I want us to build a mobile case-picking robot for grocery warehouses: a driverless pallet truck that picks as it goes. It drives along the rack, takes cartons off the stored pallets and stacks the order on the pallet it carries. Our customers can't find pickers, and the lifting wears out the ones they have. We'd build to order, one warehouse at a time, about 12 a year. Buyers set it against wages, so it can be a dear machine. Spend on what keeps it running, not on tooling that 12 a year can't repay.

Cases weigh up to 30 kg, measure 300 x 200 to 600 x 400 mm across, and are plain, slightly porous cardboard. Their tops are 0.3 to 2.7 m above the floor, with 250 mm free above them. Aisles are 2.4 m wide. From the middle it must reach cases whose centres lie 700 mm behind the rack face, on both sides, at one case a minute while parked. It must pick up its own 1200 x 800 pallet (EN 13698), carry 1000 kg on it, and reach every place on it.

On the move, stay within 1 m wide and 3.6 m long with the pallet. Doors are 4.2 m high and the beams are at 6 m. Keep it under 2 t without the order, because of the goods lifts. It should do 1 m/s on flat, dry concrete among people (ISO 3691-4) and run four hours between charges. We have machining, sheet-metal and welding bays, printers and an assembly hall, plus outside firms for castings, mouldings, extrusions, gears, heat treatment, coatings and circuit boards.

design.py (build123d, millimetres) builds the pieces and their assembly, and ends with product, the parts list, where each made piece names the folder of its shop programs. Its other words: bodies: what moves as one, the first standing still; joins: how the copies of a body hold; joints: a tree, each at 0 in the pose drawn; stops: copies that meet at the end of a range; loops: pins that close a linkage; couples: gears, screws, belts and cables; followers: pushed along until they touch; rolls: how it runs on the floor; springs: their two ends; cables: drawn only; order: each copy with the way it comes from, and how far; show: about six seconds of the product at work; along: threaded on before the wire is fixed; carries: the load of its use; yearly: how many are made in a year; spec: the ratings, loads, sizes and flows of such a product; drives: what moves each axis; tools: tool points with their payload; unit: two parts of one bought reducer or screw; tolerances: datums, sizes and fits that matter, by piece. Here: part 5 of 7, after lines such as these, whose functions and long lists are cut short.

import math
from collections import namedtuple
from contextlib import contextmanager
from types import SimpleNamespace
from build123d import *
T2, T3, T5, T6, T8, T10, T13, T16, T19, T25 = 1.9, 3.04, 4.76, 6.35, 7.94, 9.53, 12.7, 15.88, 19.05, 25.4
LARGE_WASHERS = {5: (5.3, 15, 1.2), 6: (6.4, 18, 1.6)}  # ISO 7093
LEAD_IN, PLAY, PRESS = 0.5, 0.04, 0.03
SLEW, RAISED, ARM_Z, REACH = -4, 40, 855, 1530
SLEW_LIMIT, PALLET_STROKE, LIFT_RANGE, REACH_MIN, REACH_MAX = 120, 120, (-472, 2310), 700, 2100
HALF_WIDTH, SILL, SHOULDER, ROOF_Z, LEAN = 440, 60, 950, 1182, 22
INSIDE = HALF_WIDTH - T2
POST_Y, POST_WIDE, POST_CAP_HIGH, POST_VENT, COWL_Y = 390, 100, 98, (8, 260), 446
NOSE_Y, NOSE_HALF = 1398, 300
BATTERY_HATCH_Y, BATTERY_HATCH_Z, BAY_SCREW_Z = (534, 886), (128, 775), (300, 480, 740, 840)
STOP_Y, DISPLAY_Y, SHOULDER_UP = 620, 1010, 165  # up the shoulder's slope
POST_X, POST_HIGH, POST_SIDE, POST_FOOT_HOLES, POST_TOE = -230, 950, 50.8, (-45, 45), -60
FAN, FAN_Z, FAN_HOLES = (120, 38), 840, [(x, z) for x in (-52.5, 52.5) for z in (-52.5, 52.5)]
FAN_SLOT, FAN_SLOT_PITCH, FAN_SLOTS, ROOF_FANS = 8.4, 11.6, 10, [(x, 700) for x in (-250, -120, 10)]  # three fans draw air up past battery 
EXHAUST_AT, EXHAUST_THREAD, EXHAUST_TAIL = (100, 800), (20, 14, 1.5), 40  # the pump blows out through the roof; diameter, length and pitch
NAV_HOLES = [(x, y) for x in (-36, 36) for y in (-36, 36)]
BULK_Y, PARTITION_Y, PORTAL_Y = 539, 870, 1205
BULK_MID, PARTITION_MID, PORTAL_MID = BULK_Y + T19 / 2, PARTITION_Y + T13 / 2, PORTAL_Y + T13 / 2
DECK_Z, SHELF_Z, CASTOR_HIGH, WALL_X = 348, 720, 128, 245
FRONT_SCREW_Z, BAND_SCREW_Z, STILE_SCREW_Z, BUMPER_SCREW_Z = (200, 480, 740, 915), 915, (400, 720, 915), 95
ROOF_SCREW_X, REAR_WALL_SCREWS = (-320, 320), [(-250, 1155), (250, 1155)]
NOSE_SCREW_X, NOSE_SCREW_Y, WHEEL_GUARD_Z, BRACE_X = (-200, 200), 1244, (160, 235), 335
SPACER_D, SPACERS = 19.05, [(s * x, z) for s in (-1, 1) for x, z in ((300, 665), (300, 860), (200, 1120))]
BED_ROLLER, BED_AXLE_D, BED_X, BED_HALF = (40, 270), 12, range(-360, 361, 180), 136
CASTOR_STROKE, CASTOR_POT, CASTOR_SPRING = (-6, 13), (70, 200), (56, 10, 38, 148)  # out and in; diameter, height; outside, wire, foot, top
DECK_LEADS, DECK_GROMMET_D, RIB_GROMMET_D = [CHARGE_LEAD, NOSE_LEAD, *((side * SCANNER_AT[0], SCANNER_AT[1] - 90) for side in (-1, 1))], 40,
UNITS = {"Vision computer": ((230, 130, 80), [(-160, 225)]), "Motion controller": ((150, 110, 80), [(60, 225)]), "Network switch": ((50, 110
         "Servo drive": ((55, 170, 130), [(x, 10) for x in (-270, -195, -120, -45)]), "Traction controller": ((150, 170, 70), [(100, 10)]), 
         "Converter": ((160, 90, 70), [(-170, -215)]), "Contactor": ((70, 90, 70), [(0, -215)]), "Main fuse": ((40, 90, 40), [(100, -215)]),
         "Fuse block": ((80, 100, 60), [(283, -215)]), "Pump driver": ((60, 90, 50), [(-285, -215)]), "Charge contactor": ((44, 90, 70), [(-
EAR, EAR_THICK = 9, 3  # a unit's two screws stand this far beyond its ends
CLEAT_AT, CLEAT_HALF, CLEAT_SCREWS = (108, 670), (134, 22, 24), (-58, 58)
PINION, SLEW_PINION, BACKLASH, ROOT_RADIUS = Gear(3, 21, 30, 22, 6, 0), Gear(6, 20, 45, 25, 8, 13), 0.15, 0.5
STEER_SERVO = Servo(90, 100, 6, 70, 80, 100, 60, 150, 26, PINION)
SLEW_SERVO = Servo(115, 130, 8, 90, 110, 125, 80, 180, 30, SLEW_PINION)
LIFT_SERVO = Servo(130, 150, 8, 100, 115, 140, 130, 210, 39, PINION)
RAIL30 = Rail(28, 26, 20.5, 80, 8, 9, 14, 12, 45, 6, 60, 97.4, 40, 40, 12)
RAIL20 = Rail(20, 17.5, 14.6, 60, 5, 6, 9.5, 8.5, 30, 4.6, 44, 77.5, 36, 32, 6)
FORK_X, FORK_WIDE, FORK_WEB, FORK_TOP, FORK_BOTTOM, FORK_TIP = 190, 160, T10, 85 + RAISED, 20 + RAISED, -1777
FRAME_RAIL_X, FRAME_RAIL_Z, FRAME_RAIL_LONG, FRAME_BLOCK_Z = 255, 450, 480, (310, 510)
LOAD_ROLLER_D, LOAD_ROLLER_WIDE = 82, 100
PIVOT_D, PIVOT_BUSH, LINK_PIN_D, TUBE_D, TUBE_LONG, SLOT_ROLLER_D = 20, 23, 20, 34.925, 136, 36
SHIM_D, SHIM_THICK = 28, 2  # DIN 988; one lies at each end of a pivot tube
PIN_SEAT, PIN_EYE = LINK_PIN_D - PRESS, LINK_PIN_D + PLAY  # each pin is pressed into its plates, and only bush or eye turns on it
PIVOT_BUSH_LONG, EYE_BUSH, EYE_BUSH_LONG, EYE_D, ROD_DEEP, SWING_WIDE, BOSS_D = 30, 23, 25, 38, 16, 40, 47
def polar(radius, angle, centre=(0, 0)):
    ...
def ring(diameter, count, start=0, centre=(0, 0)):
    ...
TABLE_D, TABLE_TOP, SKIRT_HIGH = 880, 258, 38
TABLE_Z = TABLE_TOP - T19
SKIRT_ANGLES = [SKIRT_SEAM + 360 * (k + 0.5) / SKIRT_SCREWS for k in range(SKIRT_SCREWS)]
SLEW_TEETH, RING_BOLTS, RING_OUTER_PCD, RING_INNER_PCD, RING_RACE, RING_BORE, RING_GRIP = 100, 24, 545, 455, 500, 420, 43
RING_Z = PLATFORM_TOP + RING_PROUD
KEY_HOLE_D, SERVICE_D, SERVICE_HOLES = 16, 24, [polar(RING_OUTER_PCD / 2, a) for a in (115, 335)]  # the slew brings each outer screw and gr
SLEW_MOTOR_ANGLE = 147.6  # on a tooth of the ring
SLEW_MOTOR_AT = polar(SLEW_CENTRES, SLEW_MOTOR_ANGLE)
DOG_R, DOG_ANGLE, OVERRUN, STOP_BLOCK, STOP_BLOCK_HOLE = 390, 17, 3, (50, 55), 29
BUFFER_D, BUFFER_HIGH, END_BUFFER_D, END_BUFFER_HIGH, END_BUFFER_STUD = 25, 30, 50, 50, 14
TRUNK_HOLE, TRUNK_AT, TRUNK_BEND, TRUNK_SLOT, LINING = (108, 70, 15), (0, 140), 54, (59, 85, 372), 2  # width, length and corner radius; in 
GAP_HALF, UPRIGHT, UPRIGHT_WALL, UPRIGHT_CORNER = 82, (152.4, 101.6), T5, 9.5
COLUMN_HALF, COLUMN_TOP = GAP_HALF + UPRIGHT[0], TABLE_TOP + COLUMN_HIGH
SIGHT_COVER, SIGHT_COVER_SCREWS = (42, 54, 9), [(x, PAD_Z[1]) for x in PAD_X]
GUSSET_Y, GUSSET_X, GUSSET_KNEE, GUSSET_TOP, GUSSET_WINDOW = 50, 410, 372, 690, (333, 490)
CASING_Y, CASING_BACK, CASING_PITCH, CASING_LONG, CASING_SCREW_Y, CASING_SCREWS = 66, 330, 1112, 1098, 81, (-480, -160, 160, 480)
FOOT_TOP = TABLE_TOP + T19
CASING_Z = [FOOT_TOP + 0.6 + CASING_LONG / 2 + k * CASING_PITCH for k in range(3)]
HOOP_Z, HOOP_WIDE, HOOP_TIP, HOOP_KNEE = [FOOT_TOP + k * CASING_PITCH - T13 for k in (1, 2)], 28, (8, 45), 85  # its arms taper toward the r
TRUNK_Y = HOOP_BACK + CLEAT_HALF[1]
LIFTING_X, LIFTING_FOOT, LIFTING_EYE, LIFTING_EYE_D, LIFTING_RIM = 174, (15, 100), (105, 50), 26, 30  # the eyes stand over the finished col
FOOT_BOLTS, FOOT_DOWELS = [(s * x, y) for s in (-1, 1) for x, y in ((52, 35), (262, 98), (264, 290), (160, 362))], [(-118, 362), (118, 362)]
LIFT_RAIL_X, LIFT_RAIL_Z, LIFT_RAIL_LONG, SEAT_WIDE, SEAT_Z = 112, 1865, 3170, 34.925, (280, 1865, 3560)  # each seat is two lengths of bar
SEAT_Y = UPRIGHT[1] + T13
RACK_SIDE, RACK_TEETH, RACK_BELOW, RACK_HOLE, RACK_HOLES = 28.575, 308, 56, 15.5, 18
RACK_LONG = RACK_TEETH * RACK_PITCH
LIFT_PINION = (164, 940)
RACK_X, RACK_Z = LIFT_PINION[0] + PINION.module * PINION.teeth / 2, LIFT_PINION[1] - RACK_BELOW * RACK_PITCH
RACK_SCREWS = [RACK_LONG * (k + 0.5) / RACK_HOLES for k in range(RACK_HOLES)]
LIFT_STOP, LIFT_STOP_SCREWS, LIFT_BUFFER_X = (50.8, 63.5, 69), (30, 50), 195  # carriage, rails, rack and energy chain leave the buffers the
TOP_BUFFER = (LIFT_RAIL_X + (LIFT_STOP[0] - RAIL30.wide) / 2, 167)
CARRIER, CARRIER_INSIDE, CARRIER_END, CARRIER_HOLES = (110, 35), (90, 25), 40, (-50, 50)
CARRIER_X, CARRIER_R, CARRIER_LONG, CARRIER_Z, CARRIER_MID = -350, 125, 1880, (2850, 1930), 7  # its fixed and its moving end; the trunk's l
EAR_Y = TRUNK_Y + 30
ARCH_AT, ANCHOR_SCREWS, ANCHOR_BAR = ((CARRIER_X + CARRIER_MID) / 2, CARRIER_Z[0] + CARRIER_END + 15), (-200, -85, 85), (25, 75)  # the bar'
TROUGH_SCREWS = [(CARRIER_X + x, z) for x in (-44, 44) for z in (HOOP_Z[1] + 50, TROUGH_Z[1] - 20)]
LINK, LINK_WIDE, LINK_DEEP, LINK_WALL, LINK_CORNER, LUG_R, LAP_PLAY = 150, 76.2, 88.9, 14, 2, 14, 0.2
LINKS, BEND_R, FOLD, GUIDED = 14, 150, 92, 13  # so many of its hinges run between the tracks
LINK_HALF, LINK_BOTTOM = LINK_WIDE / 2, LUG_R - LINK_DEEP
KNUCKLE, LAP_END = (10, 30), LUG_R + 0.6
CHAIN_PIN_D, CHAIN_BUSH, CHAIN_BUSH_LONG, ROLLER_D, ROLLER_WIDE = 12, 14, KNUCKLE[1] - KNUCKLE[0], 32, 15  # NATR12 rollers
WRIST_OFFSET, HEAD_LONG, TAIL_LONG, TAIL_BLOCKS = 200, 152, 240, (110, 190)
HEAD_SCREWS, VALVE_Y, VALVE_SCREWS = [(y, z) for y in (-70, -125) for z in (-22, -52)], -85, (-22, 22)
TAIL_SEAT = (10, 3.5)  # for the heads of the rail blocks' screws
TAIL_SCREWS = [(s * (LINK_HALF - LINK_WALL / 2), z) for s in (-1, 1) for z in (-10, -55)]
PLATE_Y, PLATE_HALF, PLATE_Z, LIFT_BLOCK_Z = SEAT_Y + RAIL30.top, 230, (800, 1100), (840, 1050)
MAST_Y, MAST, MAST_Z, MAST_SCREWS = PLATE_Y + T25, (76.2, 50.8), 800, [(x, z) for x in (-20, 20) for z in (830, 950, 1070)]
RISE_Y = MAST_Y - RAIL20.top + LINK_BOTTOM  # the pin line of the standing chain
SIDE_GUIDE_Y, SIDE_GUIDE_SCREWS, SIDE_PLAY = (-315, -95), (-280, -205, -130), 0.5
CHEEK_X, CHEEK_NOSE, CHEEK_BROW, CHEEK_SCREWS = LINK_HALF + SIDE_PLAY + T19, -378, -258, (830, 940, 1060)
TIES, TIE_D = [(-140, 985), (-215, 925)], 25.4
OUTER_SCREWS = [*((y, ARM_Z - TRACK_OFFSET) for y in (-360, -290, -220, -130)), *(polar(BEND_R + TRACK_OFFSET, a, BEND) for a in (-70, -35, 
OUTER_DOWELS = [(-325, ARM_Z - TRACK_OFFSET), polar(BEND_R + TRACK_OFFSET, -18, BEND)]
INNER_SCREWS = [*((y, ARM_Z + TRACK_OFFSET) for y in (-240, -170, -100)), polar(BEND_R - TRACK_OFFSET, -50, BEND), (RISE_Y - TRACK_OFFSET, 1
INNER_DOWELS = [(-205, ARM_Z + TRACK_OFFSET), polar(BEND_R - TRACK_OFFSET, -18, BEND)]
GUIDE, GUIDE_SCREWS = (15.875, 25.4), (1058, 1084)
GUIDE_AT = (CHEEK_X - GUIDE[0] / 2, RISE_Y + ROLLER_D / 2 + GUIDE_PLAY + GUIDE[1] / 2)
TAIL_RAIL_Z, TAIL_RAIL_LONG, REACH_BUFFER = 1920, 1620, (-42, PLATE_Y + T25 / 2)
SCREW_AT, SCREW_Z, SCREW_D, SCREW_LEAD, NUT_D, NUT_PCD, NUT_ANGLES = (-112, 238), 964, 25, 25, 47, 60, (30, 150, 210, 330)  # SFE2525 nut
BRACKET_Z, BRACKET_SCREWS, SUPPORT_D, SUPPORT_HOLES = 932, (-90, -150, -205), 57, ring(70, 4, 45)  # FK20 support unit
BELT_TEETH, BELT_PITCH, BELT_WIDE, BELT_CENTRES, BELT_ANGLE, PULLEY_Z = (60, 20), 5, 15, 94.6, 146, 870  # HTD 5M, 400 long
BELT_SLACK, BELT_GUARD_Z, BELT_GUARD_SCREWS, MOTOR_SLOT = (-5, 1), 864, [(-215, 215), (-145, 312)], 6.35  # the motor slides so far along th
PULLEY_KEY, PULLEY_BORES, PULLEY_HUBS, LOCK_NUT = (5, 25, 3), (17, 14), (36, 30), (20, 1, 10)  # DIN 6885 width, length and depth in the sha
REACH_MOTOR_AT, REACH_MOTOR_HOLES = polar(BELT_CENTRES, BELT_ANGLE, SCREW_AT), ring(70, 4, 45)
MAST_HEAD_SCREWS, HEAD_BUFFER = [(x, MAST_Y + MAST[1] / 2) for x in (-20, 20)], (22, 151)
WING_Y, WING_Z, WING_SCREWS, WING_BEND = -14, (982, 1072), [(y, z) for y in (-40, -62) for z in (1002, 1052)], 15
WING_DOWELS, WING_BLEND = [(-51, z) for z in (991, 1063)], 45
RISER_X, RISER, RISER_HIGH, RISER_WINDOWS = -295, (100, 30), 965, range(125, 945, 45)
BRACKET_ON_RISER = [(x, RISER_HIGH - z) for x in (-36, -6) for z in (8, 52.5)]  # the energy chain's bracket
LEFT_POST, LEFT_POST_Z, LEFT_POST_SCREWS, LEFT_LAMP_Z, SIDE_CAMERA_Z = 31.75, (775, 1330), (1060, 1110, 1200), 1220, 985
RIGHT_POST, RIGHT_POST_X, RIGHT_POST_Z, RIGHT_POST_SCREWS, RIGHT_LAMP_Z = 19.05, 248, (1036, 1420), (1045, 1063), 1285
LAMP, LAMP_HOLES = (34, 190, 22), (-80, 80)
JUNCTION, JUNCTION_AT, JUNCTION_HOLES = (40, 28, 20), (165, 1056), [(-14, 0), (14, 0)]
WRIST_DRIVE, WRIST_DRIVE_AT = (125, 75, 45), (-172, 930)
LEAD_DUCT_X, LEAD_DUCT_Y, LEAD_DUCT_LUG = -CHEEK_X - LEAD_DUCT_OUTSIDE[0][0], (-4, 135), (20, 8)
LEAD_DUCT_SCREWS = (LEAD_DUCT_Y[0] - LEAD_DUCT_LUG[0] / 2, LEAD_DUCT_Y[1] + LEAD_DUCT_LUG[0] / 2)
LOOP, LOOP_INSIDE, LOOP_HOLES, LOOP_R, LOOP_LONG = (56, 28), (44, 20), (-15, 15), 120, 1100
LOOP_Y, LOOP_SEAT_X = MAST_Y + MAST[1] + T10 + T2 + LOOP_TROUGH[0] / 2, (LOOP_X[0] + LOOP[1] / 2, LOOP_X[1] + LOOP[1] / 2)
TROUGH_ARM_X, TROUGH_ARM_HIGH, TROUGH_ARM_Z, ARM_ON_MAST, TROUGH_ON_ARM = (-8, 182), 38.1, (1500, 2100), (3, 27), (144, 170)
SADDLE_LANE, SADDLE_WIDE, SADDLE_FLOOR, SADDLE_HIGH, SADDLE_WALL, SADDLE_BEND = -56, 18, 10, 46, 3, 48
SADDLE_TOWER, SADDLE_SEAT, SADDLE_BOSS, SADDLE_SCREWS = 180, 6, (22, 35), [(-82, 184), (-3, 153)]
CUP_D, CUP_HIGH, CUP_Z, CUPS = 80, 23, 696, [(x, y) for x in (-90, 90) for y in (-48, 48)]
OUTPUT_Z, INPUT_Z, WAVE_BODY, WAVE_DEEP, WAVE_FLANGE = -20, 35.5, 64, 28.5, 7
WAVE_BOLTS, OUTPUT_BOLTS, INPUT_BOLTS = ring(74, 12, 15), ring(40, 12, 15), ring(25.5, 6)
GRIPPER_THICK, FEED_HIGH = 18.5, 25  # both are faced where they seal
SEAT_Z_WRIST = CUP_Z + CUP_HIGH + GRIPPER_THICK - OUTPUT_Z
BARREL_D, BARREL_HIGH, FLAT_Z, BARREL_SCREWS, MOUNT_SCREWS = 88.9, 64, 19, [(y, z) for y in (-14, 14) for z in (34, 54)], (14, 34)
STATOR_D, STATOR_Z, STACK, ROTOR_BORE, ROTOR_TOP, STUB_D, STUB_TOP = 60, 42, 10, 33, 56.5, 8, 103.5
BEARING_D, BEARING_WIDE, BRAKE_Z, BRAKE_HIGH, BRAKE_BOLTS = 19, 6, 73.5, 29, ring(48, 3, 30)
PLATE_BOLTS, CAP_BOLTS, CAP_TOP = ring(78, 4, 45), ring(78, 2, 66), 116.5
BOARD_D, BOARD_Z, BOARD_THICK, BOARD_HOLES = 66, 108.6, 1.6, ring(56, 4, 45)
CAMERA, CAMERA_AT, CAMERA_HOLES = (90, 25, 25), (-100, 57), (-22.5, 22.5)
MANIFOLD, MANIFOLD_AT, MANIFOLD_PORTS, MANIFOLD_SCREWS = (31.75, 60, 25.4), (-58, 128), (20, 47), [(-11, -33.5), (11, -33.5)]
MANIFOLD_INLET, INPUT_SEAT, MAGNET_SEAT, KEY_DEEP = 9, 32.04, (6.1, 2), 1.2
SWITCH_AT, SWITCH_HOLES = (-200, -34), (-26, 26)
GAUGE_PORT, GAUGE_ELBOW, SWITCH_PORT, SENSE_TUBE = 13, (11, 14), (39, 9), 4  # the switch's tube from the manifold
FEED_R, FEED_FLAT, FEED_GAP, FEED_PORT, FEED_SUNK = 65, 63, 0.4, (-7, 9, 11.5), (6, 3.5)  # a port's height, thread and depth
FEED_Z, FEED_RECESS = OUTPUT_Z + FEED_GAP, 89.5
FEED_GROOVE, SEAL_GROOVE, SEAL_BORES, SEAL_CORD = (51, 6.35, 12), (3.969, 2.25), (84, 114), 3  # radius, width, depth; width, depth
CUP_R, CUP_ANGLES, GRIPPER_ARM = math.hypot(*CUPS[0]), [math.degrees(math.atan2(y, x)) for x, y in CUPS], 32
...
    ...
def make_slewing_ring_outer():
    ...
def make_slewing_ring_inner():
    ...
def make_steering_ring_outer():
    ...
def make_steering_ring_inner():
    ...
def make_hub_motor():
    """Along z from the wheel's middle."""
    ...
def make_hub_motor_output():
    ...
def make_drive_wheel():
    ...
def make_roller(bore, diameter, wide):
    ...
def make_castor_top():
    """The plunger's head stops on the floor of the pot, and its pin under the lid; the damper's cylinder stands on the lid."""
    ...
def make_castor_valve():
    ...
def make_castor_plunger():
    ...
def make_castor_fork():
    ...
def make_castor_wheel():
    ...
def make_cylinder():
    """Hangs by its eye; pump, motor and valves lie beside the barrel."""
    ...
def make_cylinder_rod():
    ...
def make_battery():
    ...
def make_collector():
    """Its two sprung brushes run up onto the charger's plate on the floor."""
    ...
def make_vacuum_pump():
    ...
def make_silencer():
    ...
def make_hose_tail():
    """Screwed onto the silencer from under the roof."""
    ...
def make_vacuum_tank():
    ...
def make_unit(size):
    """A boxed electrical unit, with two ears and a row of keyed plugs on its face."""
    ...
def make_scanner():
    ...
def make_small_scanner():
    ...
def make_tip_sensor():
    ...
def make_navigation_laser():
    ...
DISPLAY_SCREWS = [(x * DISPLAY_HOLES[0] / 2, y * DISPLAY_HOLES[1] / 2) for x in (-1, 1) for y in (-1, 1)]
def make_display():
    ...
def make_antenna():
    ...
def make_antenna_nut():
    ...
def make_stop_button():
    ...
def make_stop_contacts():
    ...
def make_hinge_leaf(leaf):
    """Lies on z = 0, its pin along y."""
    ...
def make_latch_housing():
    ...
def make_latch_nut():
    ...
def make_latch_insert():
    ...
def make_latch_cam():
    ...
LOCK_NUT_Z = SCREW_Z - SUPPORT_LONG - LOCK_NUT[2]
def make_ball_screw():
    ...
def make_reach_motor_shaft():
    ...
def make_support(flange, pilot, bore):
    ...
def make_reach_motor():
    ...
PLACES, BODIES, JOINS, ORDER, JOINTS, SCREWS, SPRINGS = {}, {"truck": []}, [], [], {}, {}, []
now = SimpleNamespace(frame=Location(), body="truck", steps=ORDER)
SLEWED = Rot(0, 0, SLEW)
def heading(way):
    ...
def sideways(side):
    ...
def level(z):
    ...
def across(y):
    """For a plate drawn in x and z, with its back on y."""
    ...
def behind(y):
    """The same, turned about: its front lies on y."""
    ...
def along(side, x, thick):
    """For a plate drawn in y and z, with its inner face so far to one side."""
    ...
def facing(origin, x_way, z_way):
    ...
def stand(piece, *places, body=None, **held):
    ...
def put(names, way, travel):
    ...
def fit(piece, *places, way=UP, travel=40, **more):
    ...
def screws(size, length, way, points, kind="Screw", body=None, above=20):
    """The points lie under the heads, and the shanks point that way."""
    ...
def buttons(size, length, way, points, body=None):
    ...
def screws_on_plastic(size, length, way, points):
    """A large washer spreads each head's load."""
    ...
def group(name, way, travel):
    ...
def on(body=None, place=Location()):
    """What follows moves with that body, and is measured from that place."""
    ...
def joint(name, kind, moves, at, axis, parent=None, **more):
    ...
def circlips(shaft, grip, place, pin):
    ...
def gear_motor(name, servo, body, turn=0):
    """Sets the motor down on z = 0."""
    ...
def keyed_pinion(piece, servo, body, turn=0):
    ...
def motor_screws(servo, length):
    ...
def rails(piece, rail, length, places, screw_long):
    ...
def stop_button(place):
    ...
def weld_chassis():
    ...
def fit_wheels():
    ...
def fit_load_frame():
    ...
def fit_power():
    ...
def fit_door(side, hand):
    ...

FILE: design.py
def fit_covers():
    with group("front cover", UP, 1150):
        cover = fit("Front cover", across(COWL_Y + T2))
        posts = [side * (HALF_WIDTH - POST_WIDE / 2) for side in (-1, 1)]
        fit("Corner post", *[Pos(x, COWL_Y, SILL + 5) for x in posts], way=FRONT, weld=cover)
        fit("Post cap", *[Pos(x, COWL_Y, SHOULDER) for x in posts], way=FRONT)
        fit("Cap tapping screw", *[aim(point, REAR) for point in at_y(CAP_SCREWS, COWL_Y + T2)], way=REAR, travel=15)
    buttons(6, 12, REAR, at_y(SPACERS, COWL_Y))
    for side, hand in SIDES:
        out, inward, skin = sideways(side), sideways(-side), side * HALF_WIDTH
        with group(f"{hand} front panel", out, 120):
            fit(f"{hand.title()} front panel", Location())
            stop_button(shoulder(side, STOP_Y))
            fit_door(side, hand)
        fit("Hatch" if side < 0 else "Battery hatch", along(side, HALF_WIDTH, T2), way=out)
        buttons(6, 12, inward, at_x(HATCH_SCREWS if side < 0 else BATTERY_HATCH_SCREWS, skin + side * T2))
        buttons(6, 12, inward, [(skin, BULK_MID, FRONT_SCREW_Z[-1]), *([(skin, PARTITION_MID, BAY_SCREW_Z[-1])] if side > 0 else [])])
        with group(f"{hand} rear panel", out, 120):
            fit(f"{hand.title()} rear panel", Location())
            if side < 0:
                with on(place=shoulder(side, DISPLAY_Y)):
                    fit("Display", Location())
                    screws(5, 8, UP, at_z(DISPLAY_SCREWS, -T2))
                with on(place=ANTENNA_PLACE):
                    fit("Antenna", Location(), travel=15)
                    fit("Antenna nut", Location(), way=DOWN, travel=15)
        buttons(6, 12, inward, [(skin, PARTITION_MID, BAND_SCREW_Z), *((skin, PORTAL_MID, z) for z in STILE_SCREW_Z)])
    with group("nose lid", REAR, 200):
        fit("Nose lid", Location())
        stop_button(Pos(*NOSE_STOP, SHOULDER + T2))
    buttons(6, 12, FRONT, at_y(REAR_WALL_SCREWS, PORTAL_Y + T13 + T2))
    fit("Bumper", level(SILL), way=REAR, travel=720)
    fit("Wheel guard", across(NOSE_Y + T2), way=REAR)
    buttons(6, 12, FRONT, at_y(WHEEL_GUARD_SCREWS, NOSE_Y + T2))
    with group("nose cover", REAR, 200):
        fit("Nose cover", Location())
        fit("Fan", across(NOSE_Y) * Pos(0, FAN_Z), way=FRONT)
        buttons(4, 8, FRONT, at_y(shifted(FAN_HOLES, (0, FAN_Z)), NOSE_Y + T2))
    buttons(6, 16, FRONT, [(side * (WALL_X + T13 / 2), NOSE_Y + T5, BUMPER_SCREW_Z) for side in (-1, 1)])
    buttons(6, 12, FRONT, [(x, NOSE_Y + T2, DECK_Z + T19 / 2) for x in NOSE_SCREW_X])
    for side in (-1, 1):
        buttons(6, 16, sideways(-side), [(side * (INSIDE + T5), PARTITION_MID, BUMPER_SCREW_Z)])
        buttons(6, 12, sideways(-side), [(side * HALF_WIDTH, NOSE_SCREW_Y, DECK_Z + T19 / 2)])
    with group("roof", UP, 60):
        roof = fit("Roof", level(ROOF_Z))
        fit("Grommet", *[Pos(*at, ROOF_Z) for at in (POST_LEAD, ROOF_LEAD)], way=DOWN, travel=15, snap=roof)
        fit("Fan", *[facing((*at, ROOF_Z), RIGHT, DOWN) for at in ROOF_FANS], way=DOWN)
        buttons(4, 10, DOWN, at_z([hole for at in ROOF_FANS for hole in shifted(FAN_HOLES, at)], ROOF_Z + T3))
        fit("Silencer", Pos(*EXHAUST_AT, ROOF_Z + T3), travel=20)
        fit("Hose tail", Pos(*EXHAUST_AT, ROOF_Z), way=DOWN, travel=20)
    buttons(6, 12, DOWN, at_z(ROOF_SCREWS, ROOF_Z + T3))
    with on(place=Pos(POST_X, PARTITION_MID, ROOF_Z + T3)):
        with group("sensor post", UP, 40):
            foot = fit("Sensor post foot", Location())
            post = fit("Sensor post", level(T6), weld=foot)
            fit("Sensor post top", level(T6 + POST_HIGH), weld=post)
            fit("Navigation laser", level(2 * T6 + POST_HIGH))
            screws(6, 16, UP, at_z(NAV_HOLES, T6 + POST_HIGH))
        screws(6, 20, DOWN, at_z(POST_SCREWS, T6))


def fit_turntable():
    joint("slew", "hinge", "column", (0, 0, TABLE_Z), UP, "load frame", range=[-SLEW_LIMIT - SLEW, SLEW_LIMIT - SLEW])
    put(stand("Slewing ring gear", level(RING_Z), body="load frame") + stand("Slewing ring inner", level(RING_Z)), UP, 80)
    screws(12, 65, DOWN, at_z(ring(RING_OUTER_PCD, RING_BOLTS), RING_Z + RING_GRIP), body="load frame")
    with group("turntable", UP, 100):
        table = fit("Turntable", level(TABLE_Z))
        fit("Stop block", *[Rot(0, 0, SLEW_MOTOR_ANGLE + side * DOG_ANGLE) * Pos(DOG_R, -T16 / 2, TABLE_Z) * Rot(-90, 0, 0) for side in (-1, 1)], way=DOWN, travel=50, weld=table)
        fit("Foot dowel", *[Pos(*at, TABLE_Z + 2) for at in FOOT_DOWELS], press=table)
        fit("Turntable lining", Pos(*TRUNK_AT, TABLE_Z), travel=25, snap=table)
        fit("Hole plug", Pos(*SERVICE_HOLES[1], TABLE_TOP), travel=12, press=table)
        for start in (SKIRT_START, SKIRT_START + 180):
            fit("Skirt half", Rot(0, 0, start) * level(TABLE_TOP - SKIRT_HIGH), way=DOWN, travel=90)
        for angle in SKIRT_ANGLES:
            buttons(6, 12, radial(angle + 180), [(*polar(TABLE_D / 2 + T3, angle), TABLE_Z + T19 / 2)])
        with on(place=Pos(*SLEW_MOTOR_AT, TABLE_TOP)):
            turn = SLEW_MOTOR_ANGLE + 180 / SLEW_PINION.teeth
            gear_motor("Slew motor", SLEW_SERVO, "slew pinion", turn)
            motor_screws(SLEW_SERVO, 30)
            keyed_pinion("Slew pinion", SLEW_SERVO, "slew pinion", turn)
    screws(12, 40, DOWN, at_z(ring(RING_INNER_PCD, RING_BOLTS), TABLE_TOP), "Countersunk screw")


def weld_column():
    foot = fit("Column foot", level(TABLE_TOP))
    uprights = []
    for side, hand in SIDES:
        tube = fit(f"{hand.title()} upright", Pos(side * (GAP_HALF + UPRIGHT[0] / 2), UPRIGHT[1] / 2, TABLE_TOP), way=FRONT, weld=foot)
        fit(f"{hand.title()} gusset", across(GUSSET_Y + T13) if side > 0 else behind(GUSSET_Y), way=sideways(side), weld=tube)
        for seat in ("Rail seat", "Upper rail seat"):
            fit(seat, across(SEAT_Y) * Pos(side * LIFT_RAIL_X, 0), way=REAR, weld=tube)
        uprights += tube
    for z in (RACK_Z, RACK_Z + RACK_LONG / 2):
        fit("Rack seat", facing((RACK_X + RACK_HOLE, SEAT_Y, z), UP, FRONT), way=REAR, weld=uprights[1:])
    fit("Hoop", *[level(z) for z in HOOP_Z], way=REAR, travel=300, weld=uprights)
    head = fit("Column head", level(COLUMN_TOP), weld=uprights)
    fit("Lifting lug", *[level(COLUMN_TOP + T13) * along(side, LIFTING_X, T13) for side in (-1, 1)], weld=head)
    # The seats are milled and tapped on the welded column; both rails are pushed against their shoulders
    rails("Lift rail", RAIL30, LIFT_RAIL_LONG, [behind(SEAT_Y) * Pos(side * LIFT_RAIL_X, LIFT_RAIL_Z) for side in (-1, 1)], 25)
    fit("Rack", facing((RACK_X, SEAT_Y + RACK_SIDE, RACK_Z), UP, FRONT), way=REAR)
    screws(6, 40, FRONT, [(RACK_X + RACK_HOLE, SEAT_Y + RACK_SIDE, RACK_Z + z) for z in RACK_SCREWS])
    fit("End buffer", *[Pos(side * LIFT_BUFFER_X, REACH_BUFFER[1], FOOT_TOP) for side in (-1, 1)], travel=16)
    fit("Sight cover", across(0), way=FRONT)
    screws(8, 12, REAR, at_y(SIGHT_COVER_SCREWS, -T2))


CHAIN = ["tail", *(f"link {k}" for k in range(1, LINKS + 1)), "head"]


def pin_chain():
    """Link by link from the tail: bushes, link, pin, rollers, circlips."""
    before = fit("Tail link", Pos(0, *PINS[0]) * Rot(90, 0, 0), body="tail")
    for k, (at, angle) in enumerate(zip(PINS, LINK_ANGLES[1:])):
        folded_now = round(angle - LINK_ANGLES[k], 3)
        joint(f"fold {k}", "hinge", CHAIN[k + 1], (0, *at), LEFT, CHAIN[k], range=[folded_now, folded_now + FOLD])
        with on(CHAIN[k + 1], Pos(0, *at) * Rot(angle, 0, 0)), group(CHAIN[k + 1], FRONT, 40):
            link = fit("Link" if k < LINKS else "Head link", Location())
            for side in (-1, 1):
                fit("Chain bush", aim((side * KNUCKLE[1], 0, 0), sideways(-side)), way=sideways(side), travel=25, press=link)
        with on(CHAIN[k], aim((0, *at), RIGHT)):
            pin = fit("Chain pin", Location(), travel=100, press=before)
            for end in (-1, 1):
                fit("Track roller", level(end * (LINK_HALF + 0.25 + ROLLER_WIDE / 2)), way=(0, 0, end), travel=20)
            circlips(CHAIN_PIN_D, CHAIN_GRIP, Location(), pin)
        before = link


def fit_cheek(side, hand):
    out, inward, face = sideways(side), sideways(-side), side * (CHEEK_X + T16)
    with group(f"{hand} cheek", out, 40):
        cheek = fit("Cheek", along(side, CHEEK_X, T16))
        for piece, holes, dowels in (("Outer track", OUTER_SCREWS, OUTER_DOWELS), ("Inner track", INNER_SCREWS, INNER_DOWELS)):
            fit(piece, along(side, CHEEK_X - T16, T16), way=inward)
            fit("Track dowel", *[aim(point, inward) for point in at_x(dowels, face)], way=out, travel=26, press=cheek)
            screws(6, 30, inward, at_x(holes, face))
        fit("Wing dowel", *[aim(point, out) for point in at_x(WING_DOWELS, side * CHEEK_X)], way=out, travel=26, press=cheek)
        height = ARM_Z + LINK_BOTTOM + T19 / 2
        fit("Side guide", Pos(side * (CHEEK_X - T19 / 2), 0, height) * Rot(0, 90 - 90 * side, 0), way=inward)
        screws(4, 25, inward, [(face, y, height) for y in SIDE_GUIDE_SCREWS])
    screws(8, 40, FRONT, [(side * (CHEEK_X + T16 / 2), MAST_Y, z) for z in CHEEK_SCREWS])

def fit_reach_drive():
    top, head_top = BRACKET_Z + T16, MAST_TOP + T13
    fit("Reach bracket", level(BRACKET_Z), way=REAR)
    screws(8, 35, REAR, [(x, PLATE_Y, BRACKET_Z + T16 / 2) for x in BRACKET_SCREWS])
    put(stand("Fixed support", Pos(*SCREW_AT, top)) + stand("Fixed support bearing", Pos(*SCREW_AT), body="ball screw"), UP, 45)
    screws(6, 30, DOWN, at_z(shifted(SUPPORT_HOLES, SCREW_AT), top + SUPPORT_FLANGES[0]))
    put(stand("Reach motor", Pos(*REACH_MOTOR_AT, top)) + stand("Reach motor shaft", Pos(*REACH_MOTOR_AT) * Rot(0, 0, 90), body="reach motor"), UP, 85)
    screws(6, 25, UP, at_z(shifted(REACH_MOTOR_HOLES, REACH_MOTOR_AT), BRACKET_Z))
    put(stand("Ball screw", Pos(*SCREW_AT) * Rot(0, 0, 90), body="ball screw") + stand("Ball nut", Pos(*SCREW_AT, NUT_ARM_TOP), body="tail"), UP, 1060)
    fit("Lock nut", Pos(*SCREW_AT, LOCK_NUT_Z), way=DOWN, travel=45, body="ball screw")  # clamps the support's bearings against the screw's shoulder
    screws(6, 25, DOWN, at_z(NUT_SCREWS, NUT_ARM_TOP + NUT_FLANGE), body="tail")
    with group("mast head", UP, 40):
        fit("Mast head", level(MAST_TOP))
        fit("Buffer", aim((*HEAD_BUFFER, MAST_TOP), DOWN), way=DOWN, travel=15)
    screws(8, 25, DOWN, at_z(MAST_HEAD_SCREWS, head_top))
    screws(6, 25, DOWN, [(side * GUIDE_AT[0], GUIDE_AT[1], head_top) for side in (-1, 1)])
    fit("Floating support", Pos(*SCREW_AT, head_top))
    screws(6, 20, DOWN, at_z(shifted(SUPPORT_HOLES, SCREW_AT), head_top + SUPPORT_FLANGES[1]))
    for piece, body, at, shaft in zip(("Screw pulley", "Motor pulley"), ("ball screw", "reach motor"), (SCREW_AT, REACH_MOTOR_AT), PULLEY_BORES):
        joint(body, "hinge", body, (*at, BRACKET_Z), UP)
        with on(body, Pos(*at, PULLEY_Z) * Rot(0, 0, 90)):
            floor = shaft / 2 - PULLEY_KEY[2]
            fit("Pulley key", Pos(floor, 0), way=RIGHT, travel=8)
            fit(piece, Location(), way=DOWN, travel=30)
            fit("Set screw", aim((floor + PULLEY_KEY[0] + 6, 0, PULLEY_HUB / 2), RIGHT), way=RIGHT, travel=16)  # bears on the key
    now.steps.append({"put": stand("Belt", Pos(*SCREW_AT, PULLEY_Z + PULLEY_HUB + (PULLEY_WIDE - BELT_WIDE) / 2) * Rot(0, 0, BELT_ANGLE)), "in_place": "wound"})  # slipped over the flanges with the motor slid in


def reach_carrier_end(k, wall, screw_long):
    """The fixed end, 0, or the moving end, 1, screwed on through a wall on its right."""
    with on(place=facing((LOOP_SEAT_X[k], LOOP_Y, LOOP_Z[k] - CARRIER_END / 2), FRONT, LEFT)):
        fit("Reach carrier end", Location())
        buttons(4, screw_long, UP, [(x, 0, -wall) for x in LOOP_HOLES])


def fit_reach_carrier():
    fit("Lead duct", level(PLATE_Z[1]), way=LEFT)
    screws_on_plastic(5, 20, DOWN, [(-CHEEK_X - T16 / 2, y, PLATE_Z[1] + LEAD_DUCT_LUG[1]) for y in LEAD_DUCT_SCREWS])
    with on("tail"):
        with group("saddle", UP, 60):
            fit("Saddle", level(NUT_ARM_TOP))
            reach_carrier_end(1, SADDLE_SEAT, 10)
        screws_on_plastic(5, 20, DOWN, at_z(SADDLE_SCREWS, NUT_ARM_TOP + SADDLE_FLOOR))
    face = MAST_Y + MAST[1] + T10
    with group("reach trough", REAR, 40):
        fit("Reach trough", Location())
        reach_carrier_end(0, T2, 6)
        fit("Trough arm", *[across(face) * Pos(0, z) for z in TROUGH_ARM_Z], way=FRONT)
        buttons(5, 10, FRONT, LOOP_TROUGH_SCREWS)
    screws(6, 20, FRONT, [(x, face, z) for x in ARM_ON_MAST for z in TROUGH_ARM_Z])


def build_carriage():
    tail_blocks = [(0, PINS[0][1] + z) for z in TAIL_BLOCKS]
    joint("reach", "slide", "tail", (0, MAST_Y, tail_blocks[0][1]), DOWN, range=REACH_RANGE)
    fit("Carriage plate", across(MAST_Y))
    fit("Buffer", Pos(*REACH_BUFFER, HORN_TOP), travel=15)
    fit("Mast", Pos(0, MAST_Y), way=REAR)
    screws(8, 70, FRONT, at_y(MAST_SCREWS, MAST_Y + MAST[1]))
    rails("Tail rail", RAIL20, TAIL_RAIL_LONG, [across(MAST_Y) * Pos(0, TAIL_RAIL_Z)], 20)
    for centre in tail_blocks:
        fit("Tail block", across(MAST_Y) * Pos(*centre), travel=1150, body="tail")
    with group("chain", FRONT, 60):
        pin_chain()
    with on("tail"):
        screws(5, 16, REAR, at_y([hole for centre in tail_blocks for hole in block_holes(RAIL20, centre)], RISE_Y - LINK_BOTTOM - LINK_WALL + TAIL_SEAT[1]))
        fit("Nut arm", level(NUT_ARM_Z), travel=950)
        screws(6, 50, DOWN, [(x, RISE_Y - z, NUT_ARM_TOP) for x, z in TAIL_SCREWS])
    fit_cheek(*SIDES[0])
    fit("Cheek tie", *[aim(point, RIGHT) for point in at_x(TIES, 0)], way=RIGHT, travel=120)
    screws(8, 30, RIGHT, at_x(TIES, -CHEEK_X - T16))
    fit_cheek(*SIDES[1])
    screws(8, 30, LEFT, at_x(TIES, CHEEK_X + T16))
    for side in (-1, 1):
        fit("Guide bar", Pos(side * GUIDE_AT[0], GUIDE_AT[1]), travel=70)
        screws(6, 30, sideways(-side), [(side * (CHEEK_X + T16), GUIDE_AT[1], z) for z in GUIDE_SCREWS])
    fit_reach_carrier()
    fit_reach_drive()
    fit("Lift block", *[behind(SEAT_Y) * Pos(-x, z) for x, z in LIFT_BLOCKS], way=FRONT)
    screws(8, 35, FRONT, at_y([hole for centre in LIFT_BLOCKS for hole in block_holes(RAIL30, centre)], MAST_Y))
    fit("Belt guard", Location(), way=DOWN, travel=160)
    screws_on_plastic(5, 80, UP, at_z(BELT_GUARD_SCREWS, BELT_GUARD_Z))


def carrier_end(place):
    with on(place=place):
        fit("Carrier end", Location())
        screws(5, 40, DOWN, [(x, 0, CARRIER[1]) for x in CARRIER_HOLES])


def fit_column():
    joint("lift", "slide", "carriage", (0, SEAT_Y, LIFT_PINION[1]), UP, range=list(LIFT_RANGE))
    with group("column", UP, 40):
        weld_column()
        with on("carriage"):
            with group("carriage", UP, 3000):
                build_carriage()
            with on(place=facing((LIFT_PINION[0], MAST_Y, LIFT_PINION[1]), UP, REAR)):
                with group("lift drive", UP, 90):
                    gear_motor("Lift motor", LIFT_SERVO, "lift pinion", 90)
                    keyed_pinion("Pinion", LIFT_SERVO, "lift pinion", 90)
                motor_screws(LIFT_SERVO, 35)
        with on(place=Pos(LIFT_RAIL_X, SEAT_Y, LIFT_STOP_Z)):
            with group("lift stop", REAR, 40):
                fit("Lift stop", Location())
                fit("End buffer", aim((TOP_BUFFER[0] - LIFT_RAIL_X, TOP_BUFFER[1] - SEAT_Y, 0), DOWN), way=DOWN, travel=16)
            screws(8, 80, FRONT, [(0, LIFT_STOP[2], z) for z in LIFT_STOP_SCREWS])
        for side in (-1, 1):
            fit("Casing", *[level(z) * Rot(0, 90 - 90 * side, 0) for z in CASING_Z], way=sideways(side))
            buttons(4, 8, sideways(-side), [(side * (COLUMN_HALF + T2), CASING_SCREW_Y, z + dz) for z in CASING_Z for dz in CASING_SCREWS])
        with group("carrier anchor", REAR, 40):
            fit("Carrier anchor", across(EAR_Y + T5))
            carrier_end(across(EAR_Y) * Pos(CARRIER_X, CARRIER_Z[0] + CARRIER_END / 2))
            fit("Carrier trough", Location(), way=FRONT)
            buttons(5, 6, REAR, at_y(TROUGH_SCREWS, EAR_Y - T2))
        screws(6, 12, FRONT, [(x, EAR_Y + T5, HOOP_Z[1] + T13 / 2) for x in ANCHOR_SCREWS])
        for z in HOOP_Z:  # the trunk is laid in with its plugs on
            with on(place=Pos(0, TRUNK_Y, z + T13 / 2)):
                for turn in (180, 0):
                    fit("Cleat half", Rot(turn, 0, 0), way=REAR)
                screws_on_plastic(6, 55, FRONT, [(x, CLEAT_HALF[1], 0) for x in CLEAT_SCREWS])
        fit("Casing back", *[across(CASING_BACK + T2) * Pos(0, z) for z in CASING_Z], way=RIGHT, travel=520)
        buttons(4, 6, FRONT, at_y([hole for z in CASING_Z for hole in shifted(CASING_BACK_SCREWS, (0, z))], CASING_BACK + T2))
    for x, y in FOOT_BOLTS:
        screws(16, 35, DOWN, [(x, y, FOOT_TOP)])
        if y < UPRIGHT[1]:  # brought in from the front, or from the side behind a gusset
            now.steps[-1] = {"put": now.steps[-1]["put"], "path": [heading((0, 0, 45)), heading((0, -80, 0) if abs(x) < GAP_HALF else (math.copysign(200, x), 0, 0))]}


def lamp(x, y, z):
    fit("Light bar", across(y) * Pos(x, z), way=FRONT)
    screws(4, 16, REAR, [(x, y - LAMP_EAR, z + dz) for dz in LAMP_HOLES])


def camera(place):
    with on(place=place):
        put(stand("Depth camera", Location()) + stand("Depth camera glass", Location()), UP, 40)


def fit_wings():
    x, y = POST_AT
    with group("left wing", LEFT, 200):
        wing = fit("Left wing", Location())
        fit("Riser", Pos(RISER_X, RISER_Y, WING_Z[0]), way=REAR, weld=wing)  # in a jig that takes the wing by its dowel holes
        fit("Carrier bracket", Location(), travel=100)
        buttons(5, 8, REAR, [(RISER_X + dx, RISER_Y - T3, WING_Z[0] + dz) for dx, dz in BRACKET_ON_RISER])
        carrier_end(behind(CARRIER_SEAT_Y) * Pos(-CARRIER_X, CARRIER_Z[1] + CARRIER_END / 2))
        fit("Left lamp post", Pos(x, y), way=LEFT)
        screws(5, 12, LEFT, [(x + LEFT_POST / 2 + T3, y, z) for z in LEFT_POST_SCREWS])
        camera(across(y - LEFT_POST / 2) * Pos(x, SIDE_CAMERA_Z) * Rot(0, 0, 90))
        screws(3, 35, FRONT, [(x, y + LEFT_POST / 2, SIDE_CAMERA_Z + dz) for dz in CAMERA_HOLES])
        lamp(x, y - LEFT_POST / 2, LEFT_LAMP_Z)
        fit("Beacon", Pos(x + BEACON_X, y, LEFT_POST_Z[1]), travel=15)
        fit("Wrist drive", across(WING_Y) * Pos(*WRIST_DRIVE_AT), way=FRONT)
        screws(5, 10, REAR, at_y(unit_holes(WRIST_DRIVE, WRIST_DRIVE_AT), WING_Y - EAR_THICK))
    with group("right wing", RIGHT, 200):
        fit("Right wing", Location())
        fit("Right lamp post", Pos(RIGHT_POST_X, RISER_Y), way=REAR)
        screws(5, 16, REAR, [(RIGHT_POST_X, WING_Y, z) for z in RIGHT_POST_SCREWS])
        lamp(RIGHT_POST_X, RISER_Y, RIGHT_LAMP_Z)
        fit("Junction box", across(WING_Y) * Pos(*JUNCTION_AT), way=FRONT)
        screws(4, 25, REAR, at_y(shifted(JUNCTION_HOLES, JUNCTION_AT), WING_Y - JUNCTION[2]))
    for side in (-1, 1):
        screws(6, 20, sideways(-side), at_x(WING_SCREWS, side * (CHEEK_X + T16 + T8)))


def build_wrist():
    here, rotor = Location(), "wrist rotor"
    joint("wrist", "hinge", "gripper", (0, 0, 0), UP, range=[-180, 180])
    joint(rotor, "hinge", rotor, (0, 0, 0), UP)
    housing = fit("Wrist housing", here)
    put(stand("Reducer housing", here) + stand("Reducer output", here, body="gripper") + stand("Reducer input", here, body=rotor), DOWN, 45)
    with group("feed ring", DOWN, 30):
        fit("Feed ring", here)
        fit("Home switch", here, way=REAR, travel=10)
        screws(3, 20, FRONT, at_y(HOME_SCREWS, FEED_FLAT + HOME_SWITCH[1]))
    screws(3, 25, UP, at_z(WAVE_BOLTS, FEED_Z + FEED_SUNK[1]))
    with on(rotor):
        with group(rotor, UP, 40):
            shaft = fit("Rotor shaft", here)
            # Pressed on by its inner ring, while the bare shaft stands on the anvil
            put(stand("Bearing outer ring", level(BARREL_HIGH), body="head") + stand("Bearing inner ring", level(BARREL_HIGH), press=shaft), UP, 45)
            fit("Rotor", here, travel=70, glue=shaft)
            fit("Encoder magnet", level(STUB_TOP - MAGNET_SEAT[1]), travel=5, glue=shaft)
        screws(3, 25, DOWN, at_z(INPUT_BOLTS, ROTOR_TOP))
    fit("Stator", here, travel=80, glue=housing)
    fit("Bearing plate", level(BARREL_HIGH), travel=45, glue=["Bearing outer ring-1"])  # the bearing centres it, and no force goes through the balls
    screws(4, 16, DOWN, at_z(PLATE_BOLTS, BRAKE_Z))
    fit("Brake key", here, way=RIGHT, travel=5, body=rotor)
    put(stand("Brake", here) + stand("Brake disc", here, body=rotor), UP, 35)
    screws(3, 35, DOWN, at_z(BRAKE_BOLTS, BRAKE_Z + BRAKE_HIGH))
    with group("wrist cap", UP, 40):
        fit("Wrist cap", here)
        fit("Wrist board", level(BOARD_Z) * Rot(0, 180, 0), way=DOWN)
        fit("Board tapping screw", *[aim(point, DOWN) for point in at_z(BOARD_HOLES, BOARD_Z - BOARD_THICK)], way=DOWN, travel=8)
    screws(3, 40, DOWN, at_z(CAP_BOLTS, CAP_TOP - 9))
    (y, z), (manifold_y, manifold_z) = CAMERA_AT, MANIFOLD_AT
    with group("camera mount", FRONT, 60):
        mount = fit("Camera mount", here)
        camera(across(y) * Pos(0, z))
        screws(3, 12, FRONT, [(x, y + 8, z) for x in CAMERA_HOLES])
        with on(place=Pos(0, manifold_y, manifold_z)):
            fit("Insert", *[Pos(*at, -MANIFOLD[2] / 2) for at in MANIFOLD_SCREWS], travel=10, press=mount)
            fit("Manifold", here)
            screws(4, 35, DOWN, at_z(MANIFOLD_SCREWS, MANIFOLD[2] / 2))
            for side in (-1, 1):
                fit("Hose fitting", *[aim((side * MANIFOLD[0] / 2, -port, 0), sideways(side)) for port in MANIFOLD_PORTS], way=sideways(side), travel=10)
            fit("Hose fitting", aim((0, 0, 0), REAR), way=REAR, travel=10)
            fit("Gauge elbow", facing((0, -GAUGE_PORT, -MANIFOLD[2] / 2), LEFT, DOWN), way=DOWN, travel=5)
    screws(4, 16, REAR, [(0, MOUNT_SEAT, z) for z in MOUNT_SCREWS])
    for angle in APRON_ANGLES:
        screws(3, 16, radial(angle + 180), [(*polar(FEED_R + APRON_SEAT, angle), APRON_SCREW_Z)])


def fit_hand():
    pin_y, pin_z = PINS[-1]
    wrist = Pos(0, -REACH, SEAT_Z_WRIST)
    with on(place=wrist), group("wrist", FRONT, 80):
        build_wrist()
    with on(place=Pos(0, pin_y, pin_z)):
        for side in (-1, 1):
            fit("Wrist side plate", along(side, LINK_HALF, T6), way=sideways(side))
            screws(6, 16, sideways(-side), at_x(HEAD_SCREWS, side * (LINK_HALF + T6)))
            screws(5, 12, sideways(-side), at_x(BARREL_ON_PLATE, side * (LINK_HALF + T6)))
        fit("Vacuum valve", Pos(0, VALVE_Y, LUG_R), travel=20)
        screws(4, 45, DOWN, [(0, VALVE_Y + y, LUG_R + VALVE_HIGH) for y in VALVE_SCREWS])
        fit("Vacuum switch", facing((-LINK_HALF - T6, *SWITCH_AT), FRONT, LEFT), way=LEFT, travel=20)
        screws(3, 20, RIGHT, at_x(SWITCH_SCREWS, -LINK_HALF - T6 - SWITCH_DEEP))
    for angle in CUP_ANGLES:
        fit("Hose elbow", wrist * facing((*polar(FEED_FLAT, angle), FEED_PORT[0]), UP, radial(angle)), way=radial(angle), travel=10)
    for piece in ("Inner O-ring", "Outer O-ring"):
        fit(piece, wrist * level(OUTPUT_Z + (FEED_GAP + SEAL_GROOVE[1]) / 2), way=DOWN, travel=10)
    with on("gripper", wrist * level(OUTPUT_Z - GRIPPER_THICK)):
        with group("gripper", DOWN, 40):
            plate = fit("Gripper plate", Location())
            fit("Home magnet", Pos(*HOME_MAGNET, GRIPPER_THICK - MAGNET[1]), travel=5, glue=plate)
            fit("Suction cup", *[Pos(*at) for at in CUPS], way=DOWN, travel=12)
            for angle, mouth in zip(CUP_ANGLES, DUCT_MOUTHS):
                fit("Duct plug", aim(mouth, radial(angle)), way=radial(angle), travel=12)  # set with thread sealant
        screws(3, 20, UP, at_z(OUTPUT_BOLTS, GRIPPER_RECESS[1]))


def load_pallet():
    pallet = fit("Pallet", Pos(0, PALLET_Y, FORK_TOP + PALLET_DECK - PALLET[2]), way=FRONT, travel=1200, rests=["Fork top-1", "Fork top-2"])
    for piece, (size, spots) in CASES.items():
        fit(piece, *[Pos(*at, FORK_TOP + PALLET_DECK) for at in spots], travel=250, rests=pallet)


weld_chassis()
fit_wheels()
fit_load_frame()
fit_power()
fit_covers()
with on("column", SLEWED):
    fit_turntable()
    fit_column()
    with on("carriage"):
        fit_wings()
    with on("head"):
        fit_hand()
with on("load frame"):
    load_pallet()
with on("gripper", SLEWED * Pos(0, -REACH, CUP_Z)):
    fit("Held case", Pos(*HELD_CASE_AT, -HELD_CASE[2]), way=DOWN, travel=5)


def copies(piece, part):
    return [place * part for place in PLACES[piece]]


if __name__ == "__main__":
    assembly = Compound(children=[
        *copies("Battery floor", make_battery_floor()),  # Battery floor
        *copies("Bulkhead", make_bulkhead()),  # Bulkhead
        *copies("Roller bar", make_roller_bar()),  # Roller bar
        *copies("Shelf", make_shelf()),  # Shelf
        *copies("Partition", make_partition()),  # Partition
        *copies("Deck", make_deck()),  # Deck
        *copies("Portal", make_portal()),  # Portal
        *copies("Post pad", make_post_pad()),  # Post pad
        *copies("Partition brace", make_partition_brace()),  # Partition brace
        *copies("Wheel wall", make_wheel_wall()),  # Wheel wall
        *copies("Castor plate", make_castor_plate()),  # Castor plate
        *copies("Castor pad", make_castor_pad()),  # Castor pad
        *copies("Slot plate", make_slot_plate()),  # Slot plate
        *copies("Cylinder lug", make_cylinder_lug()),  # Cylinder lug
        *copies("Scanner shelf", make_scanner_shelf()),  # Scanner shelf
        *copies("Cowl spacer", make_cowl_spacer()),  # Cowl spacer
        *copies("Wheel fork plate", make_wheel_fork_plate()),  # Wheel fork plate
        *copies("Wheel fork cheek", make_wheel_fork_cheek()),  # Wheel fork cheek
        *copies("Wheel fork rib", make_wheel_fork_rib()),  # Wheel fork rib
        *copies("Cable guard", make_cable_guard()),  # Cable guard
        *copies("Cable clip", make_cable_clip()),  # Cable clip
        *copies("Steering ring gear", make_steering_ring_outer()),  # Steering ring gear
        *copies("Steering ring inner", make_steering_ring_inner()),  # Steering ring inner
        *copies("Hub motor", make_hub_motor()),  # Hub motor
        *copies("Hub motor output", make_hub_motor_output()),  # Hub motor output
        *copies("Drive wheel", make_drive_wheel()),  # Drive wheel
        *copies("Steering motor", make_gear_motor(STEER_SERVO)),  # Steering motor
        *copies("Steering motor shaft", make_gear_motor_shaft(STEER_SERVO)),  # Steering motor shaft
        *copies("Pinion", make_pinion()),  # Pinion
        *copies("End washer", make_end_washer()),  # End washer
        *copies("Castor top", make_castor_top()),  # Castor top
        *copies("Castor shim", make_castor_shim()),  # Castor shim
        *copies("Castor valve", make_castor_valve()),  # Castor valve
        *copies("Castor spring", make_sleeve(CASTOR_SPRING[0] - 2 * CASTOR_SPRING[1], CASTOR_SPRING[0], 0, CASTOR_SPRING[3] - CASTOR_SPRING[2])),  # Castor spring
        *copies("Castor plunger", make_castor_plunger()),  # Castor plunger
        *copies("Castor fork", make_castor_fork()),  # Castor fork
        *copies("Castor wheel", make_castor_wheel()),  # Castor wheel
        *copies("Safety scanner", make_scanner()),  # Safety scanner
        *copies("Small scanner", make_small_scanner()),  # Small scanner
        *copies("Tip sensor", make_tip_sensor()),  # Tip sensor
        *copies("Frame rail", make_rail(RAIL30, FRAME_RAIL_LONG)),  # Frame rail
        *copies("Frame rail seat", make_frame_rail_seat()),  # Frame rail seat
        *copies("Frame block seat", make_frame_block_seat()),  # Frame block seat
        *copies("Frame block", make_rail_block(RAIL30)),  # Frame block
        *copies("Slot roller", make_slot_roller()),  # Slot roller
        *copies("Platform", make_platform()),  # Platform
        *copies("Ring seat", make_ring_seat()),  # Ring seat
        *copies("Fork web", make_fork_web()),  # Fork web
        *copies("Outer fork web", make_outer_fork_web()),  # Outer fork web
        *copies("Fork top", make_fork_top()),  # Fork top
        *copies("Pallet stop", make_pallet_stop()),  # Pallet stop
        *copies("Outrigger", make_outrigger()),  # Outrigger
        *copies("Fork tie", make_fork_tie()),  # Fork tie
        *copies("Trunk tray", make_trunk_tray()),  # Trunk tray
        *copies("Back plate", make_back_plate()),  # Back plate
        *copies("Knee", make_knee()),  # Knee
        *copies("Stop block", make_stop_block()),  # Stop block
        *copies("Buffer", make_buffer(BUFFER_D, BUFFER_HIGH, 6, BUFFER_STUD)),  # Buffer
        *copies("End buffer", make_buffer(END_BUFFER_D, END_BUFFER_HIGH, 10, END_BUFFER_STUD)),  # End buffer
        *copies("Gear guard", make_gear_guard()),  # Gear guard
        *copies("Access cover", make_access_cover()),  # Access cover
        *copies("Pallet guard", make_pallet_guard()),  # Pallet guard
        *copies("Pull rod", make_pull_rod()),  # Pull rod
        *copies("Rod bush", make_sleeve(PIN_EYE, EYE_BUSH + PRESS, 0, EYE_BUSH_LONG)),  # Rod bush
        *copies("Pivot tube", make_pivot_tube()),  # Pivot tube
        *copies("Wheel arm plate", make_wheel_arm_plate()),  # Wheel arm plate
        *copies("Lever plate", make_lever_plate()),  # Lever plate
        *copies("Pivot bush", make_sleeve(PIVOT_D + PLAY, PIVOT_BUSH + PRESS, 0, PIVOT_BUSH_LONG)),  # Pivot bush
        *copies("Shim ring", make_sleeve(PIVOT_D + 0.06, SHIM_D, 0, SHIM_THICK)),  # Shim ring
        *copies("Load axle", make_load_axle()),  # Load axle
        *copies("Load roller", make_roller(PIN_EYE, LOAD_ROLLER_D, LOAD_ROLLER_WIDE)),  # Load roller
        *copies("Circlip 20", make_circlip(20)),  # Circlip 20
        *copies("Link pin", make_link_pin()),  # Link pin
        *copies("Crank plate", make_crank_plate()),  # Crank plate
        *copies("Pivot pin", make_pivot_pin()),  # Pivot pin
        *copies("Lift cylinder", make_cylinder()),  # Lift cylinder
        *copies("Lift cylinder rod", make_cylinder_rod()),  # Lift cylinder rod
        *copies("Cleat half", make_cleat_half()),  # Cleat half

        *copies("Washer 6", make_sleeve(*LARGE_WASHERS[6][:2], 0, LARGE_WASHERS[6][2])),  # Washer 6
        *copies("Battery", make_battery()),  # Battery
        *copies("Battery roller", make_sleeve(BED_AXLE_D + 0.1, BED_ROLLER[0], -BED_ROLLER[1] / 2, BED_ROLLER[1] / 2)),  # Battery roller
        *copies("Battery roller axle", make_sleeve(0, BED_AXLE_D, -BED_HALF - T8 - 2, BED_HALF + T8 + 2)),  # Battery roller axle
        *copies("Charging collector", make_collector()),  # Charging collector
        *copies("Battery keeper", make_battery_keeper()),  # Battery keeper
        *copies("Vacuum pump", make_vacuum_pump()),  # Vacuum pump
        *copies("Vacuum tank", make_vacuum_tank()),  # Vacuum tank
        *copies("Panel spacer", make_sleeve(6.4, 12, 0, PANEL_SPACER)),  # Panel spacer
        *copies("Electrical panel", make_electrical_panel()),  # Electrical panel
        *copies("Vision computer", make_unit(UNITS["Vision computer"][0])),  # Vision computer
        *copies("Motion controller", make_unit(UNITS["Motion controller"][0])),  # Motion controller
        *copies("Network switch", make_unit(UNITS["Network switch"][0])),  # Network switch
        *copies("Servo drive", make_unit(UNITS["Servo drive"][0])),  # Servo drive
        *copies("Traction controller", make_unit(UNITS["Traction controller"][0])),  # Traction controller
        *copies("Safety controller", make_unit(UNITS["Safety controller"][0])),  # Safety controller
        *copies("Converter", make_unit(UNITS["Converter"][0])),  # Converter
        *copies("Contactor", make_unit(UNITS["Contactor"][0])),  # Contactor
        *copies("Main fuse", make_unit(UNITS["Main fuse"][0])),  # Main fuse
        *copies("Isolator", make_unit(UNITS["Isolator"][0])),  # Isolator
        *copies("Fuse block", make_unit(UNITS["Fuse block"][0])),  # Fuse block
        *copies("Pump driver", make_unit(UNITS["Pump driver"][0])),  # Pump driver
        *copies("Charge contactor", make_unit(UNITS["Charge contactor"][0])),  # Charge contactor
        *copies("Control fuse block", make_unit(UNITS["Control fuse block"][0])),  # Control fuse block
        *copies("Front cover", make_front_cover()),  # Front cover
        *copies("Corner post", make_corner_post()),  # Corner post
        *copies("Post cap", make_post_cap()),  # Post cap
        *copies("Cap tapping screw", make_tapping_screw(4.2, 13, 8, 3.5)),  # Cap tapping screw
        *copies("Left front panel", make_left_front_panel()),  # Left front panel
        *copies("Stop button", make_stop_button()),  # Stop button
        *copies("Stop contacts", make_stop_contacts()),  # Stop contacts
        *copies("Hinge frame leaf", make_hinge_leaf(-1)),  # Hinge frame leaf
        *copies("Hinge door leaf", make_hinge_leaf(1)),  # Hinge door leaf
        *copies("Door", make_door()),  # Door
        *copies("Right door", make_right_door()),  # Right door
        *copies("Latch housing", make_latch_housing()),  # Latch housing
        *copies("Latch insert", make_latch_insert()),  # Latch insert
        *copies("Latch nut", make_latch_nut()),  # Latch nut
        *copies("Latch cam", make_latch_cam()),  # Latch cam
        *copies("Hatch", make_hatch()),  # Hatch
        *copies("Battery hatch", make_battery_hatch()),  # Battery hatch
        *copies("Left rear panel", make_left_rear_panel()),  # Left rear panel
        *copies("Display", make_display()),  # Display
        *copies("Antenna", make_antenna()),  # Antenna
        *copies("Antenna nut", make_antenna_nut()),  # Antenna nut
        *copies("Right front panel", make_right_front_panel()),  # Right front panel
        *copies("Right rear panel", make_right_rear_panel()),  # Right rear panel
        *copies("Nose lid", make_nose_lid()),  # Nose lid
        *copies("Bumper", make_bumper()),  # Bumper
        *copies("Wheel guard", make_wheel_guard()),  # Wheel guard
        *copies("Nose cover", make_nose_cover()),  # Nose cover
        *copies("Fan", make_fan()),  # Fan
        *copies("Roof", make_roof()),  # Roof
        *copies("Silencer", make_silencer()),  # Silencer
        *copies("Hose tail", make_hose_tail()),  # Hose tail
        *copies("Grommet", make_grommet()),  # Grommet
        *copies("Deck grommet", make_long_grommet(DECK_GROMMET_D)),  # Deck grommet
        *copies("Rib grommet", make_long_grommet(RIB_GROMMET_D)),  # Rib grommet
        *copies("Sensor post foot", make_sensor_post_foot()),  # Sensor post foot
        *copies("Sensor post", make_sensor_post()),  # Sensor post
        *copies("Sensor post top", make_sensor_post_top()),  # Sensor post top
        *copies("Navigation laser", make_navigation_laser()),  # Navigation laser
        *copies("Slewing ring gear", make_slewing_ring_outer()),  # Slewing ring gear
        *copies("Slewing ring inner", make_slewing_ring_inner()),  # Slewing ring inner
        *copies("Turntable", make_turntable()),  # Turntable
        *copies("Foot dowel", make_sleeve(0, 10, 0, 32)),  # Foot dowel
        *copies("Turntable lining", make_lining(TRUNK_HOLE, T19)),  # Turntable lining
        *copies("Hole plug", make_hole_plug()),  # Hole plug
        *copies("Skirt half", make_skirt_half()),  # Skirt half
        *copies("Slew motor", make_gear_motor(SLEW_SERVO)),  # Slew motor
        *copies("Slew motor shaft", make_gear_motor_shaft(SLEW_SERVO)),  # Slew motor shaft
        *copies("Slew pinion", make_slew_pinion()),  # Slew pinion
        *copies("Column foot", make_column_foot()),  # Column foot
        *copies("Left upright", make_left_upright()),  # Left upright
        *copies("Left gusset", make_left_gusset()),  # Left gusset
        *copies("Rail seat", make_rail_seat()),  # Rail seat
        *copies("Upper rail seat", make_upper_rail_seat()),  # Upper rail seat
        *copies("Right upright", make_right_upright()),  # Right upright
        *copies("Right gusset", make_right_gusset()),  # Right gusset
        *copies("Rack seat", make_rack_seat()),  # Rack seat
        *copies("Hoop", make_hoop()),  # Hoop
        *copies("Column head", make_column_head()),  # Column head
        *copies("Lifting lug", make_lifting_lug()),  # Lifting lug
        *copies("Lift rail", make_rail(RAIL30, LIFT_RAIL_LONG)),  # Lift rail
        *copies("Rack", make_rack()),  # Rack
        *copies("Sight cover", make_sight_cover()),  # Sight cover
        *copies("Carriage plate", make_carriage_plate()),  # Carriage plate
        *copies("Mast", make_mast()),  # Mast
        *copies("Tail rail", make_rail(RAIL20, TAIL_RAIL_LONG)),  # Tail rail
        *copies("Tail block", make_rail_block(RAIL20)),  # Tail block
        *copies("Saddle", make_saddle()),  # Saddle
        *copies("Lead duct", make_lead_duct()),  # Lead duct
        *copies("Reach trough", make_reach_trough()),  # Reach trough
        *copies("Trough arm", make_trough_arm()),  # Trough arm
        *copies("Reach carrier end", make_reach_carrier_end()),  # Reach carrier end
        *copies("Tail link", make_tail_link()),  # Tail link
        *copies("Link", make_link()),  # Link
        *copies("Chain bush", make_sleeve(CHAIN_PIN_D + PLAY, CHAIN_BUSH + PRESS, 0, CHAIN_BUSH_LONG)),  # Chain bush
        *copies("Chain pin", make_chain_pin()),  # Chain pin
        *copies("Track roller", make_roller(CHAIN_PIN_D + PLAY, ROLLER_D, ROLLER_WIDE)),  # Track roller
        *copies("Circlip 12", make_circlip(12)),  # Circlip 12
        *copies("Head link", make_head_link()),  # Head link
        *copies("Nut arm", make_nut_arm()),  # Nut arm
        *copies("Cheek", make_cheek()),  # Cheek
        *copies("Outer track", make_outer_track()),  # Outer track
        *copies("Track dowel", make_sleeve(0, 6, 0, 24)),  # Track dowel
        *copies("Wing dowel", make_sleeve(0, 6, 0, 24)),  # Wing dowel
        *copies("Inner track", make_inner_track()),  # Inner track
        *copies("Side guide", make_side_guide()),  # Side guide
        *copies("Cheek tie", make_cheek_tie()),  # Cheek tie
        *copies("Guide bar", make_guide_bar()),  # Guide bar
        *copies("Lift block", make_rail_block(RAIL30)),  # Lift block
        *copies("Reach bracket", make_reach_bracket()),  # Reach bracket
        *copies("Fixed support bearing", make_sleeve(20, 30, SCREW_Z - SUPPORT_LONG, SCREW_Z)),  # Fixed support bearing
        *copies("Fixed support", make_support(SUPPORT_FLANGES[0], 36, 30.1)),  # Fixed support
        *copies("Reach motor", make_reach_motor()),  # Reach motor
        *copies("Reach motor shaft", make_reach_motor_shaft()),  # Reach motor shaft
        *copies("Ball screw", make_ball_screw()),  # Ball screw
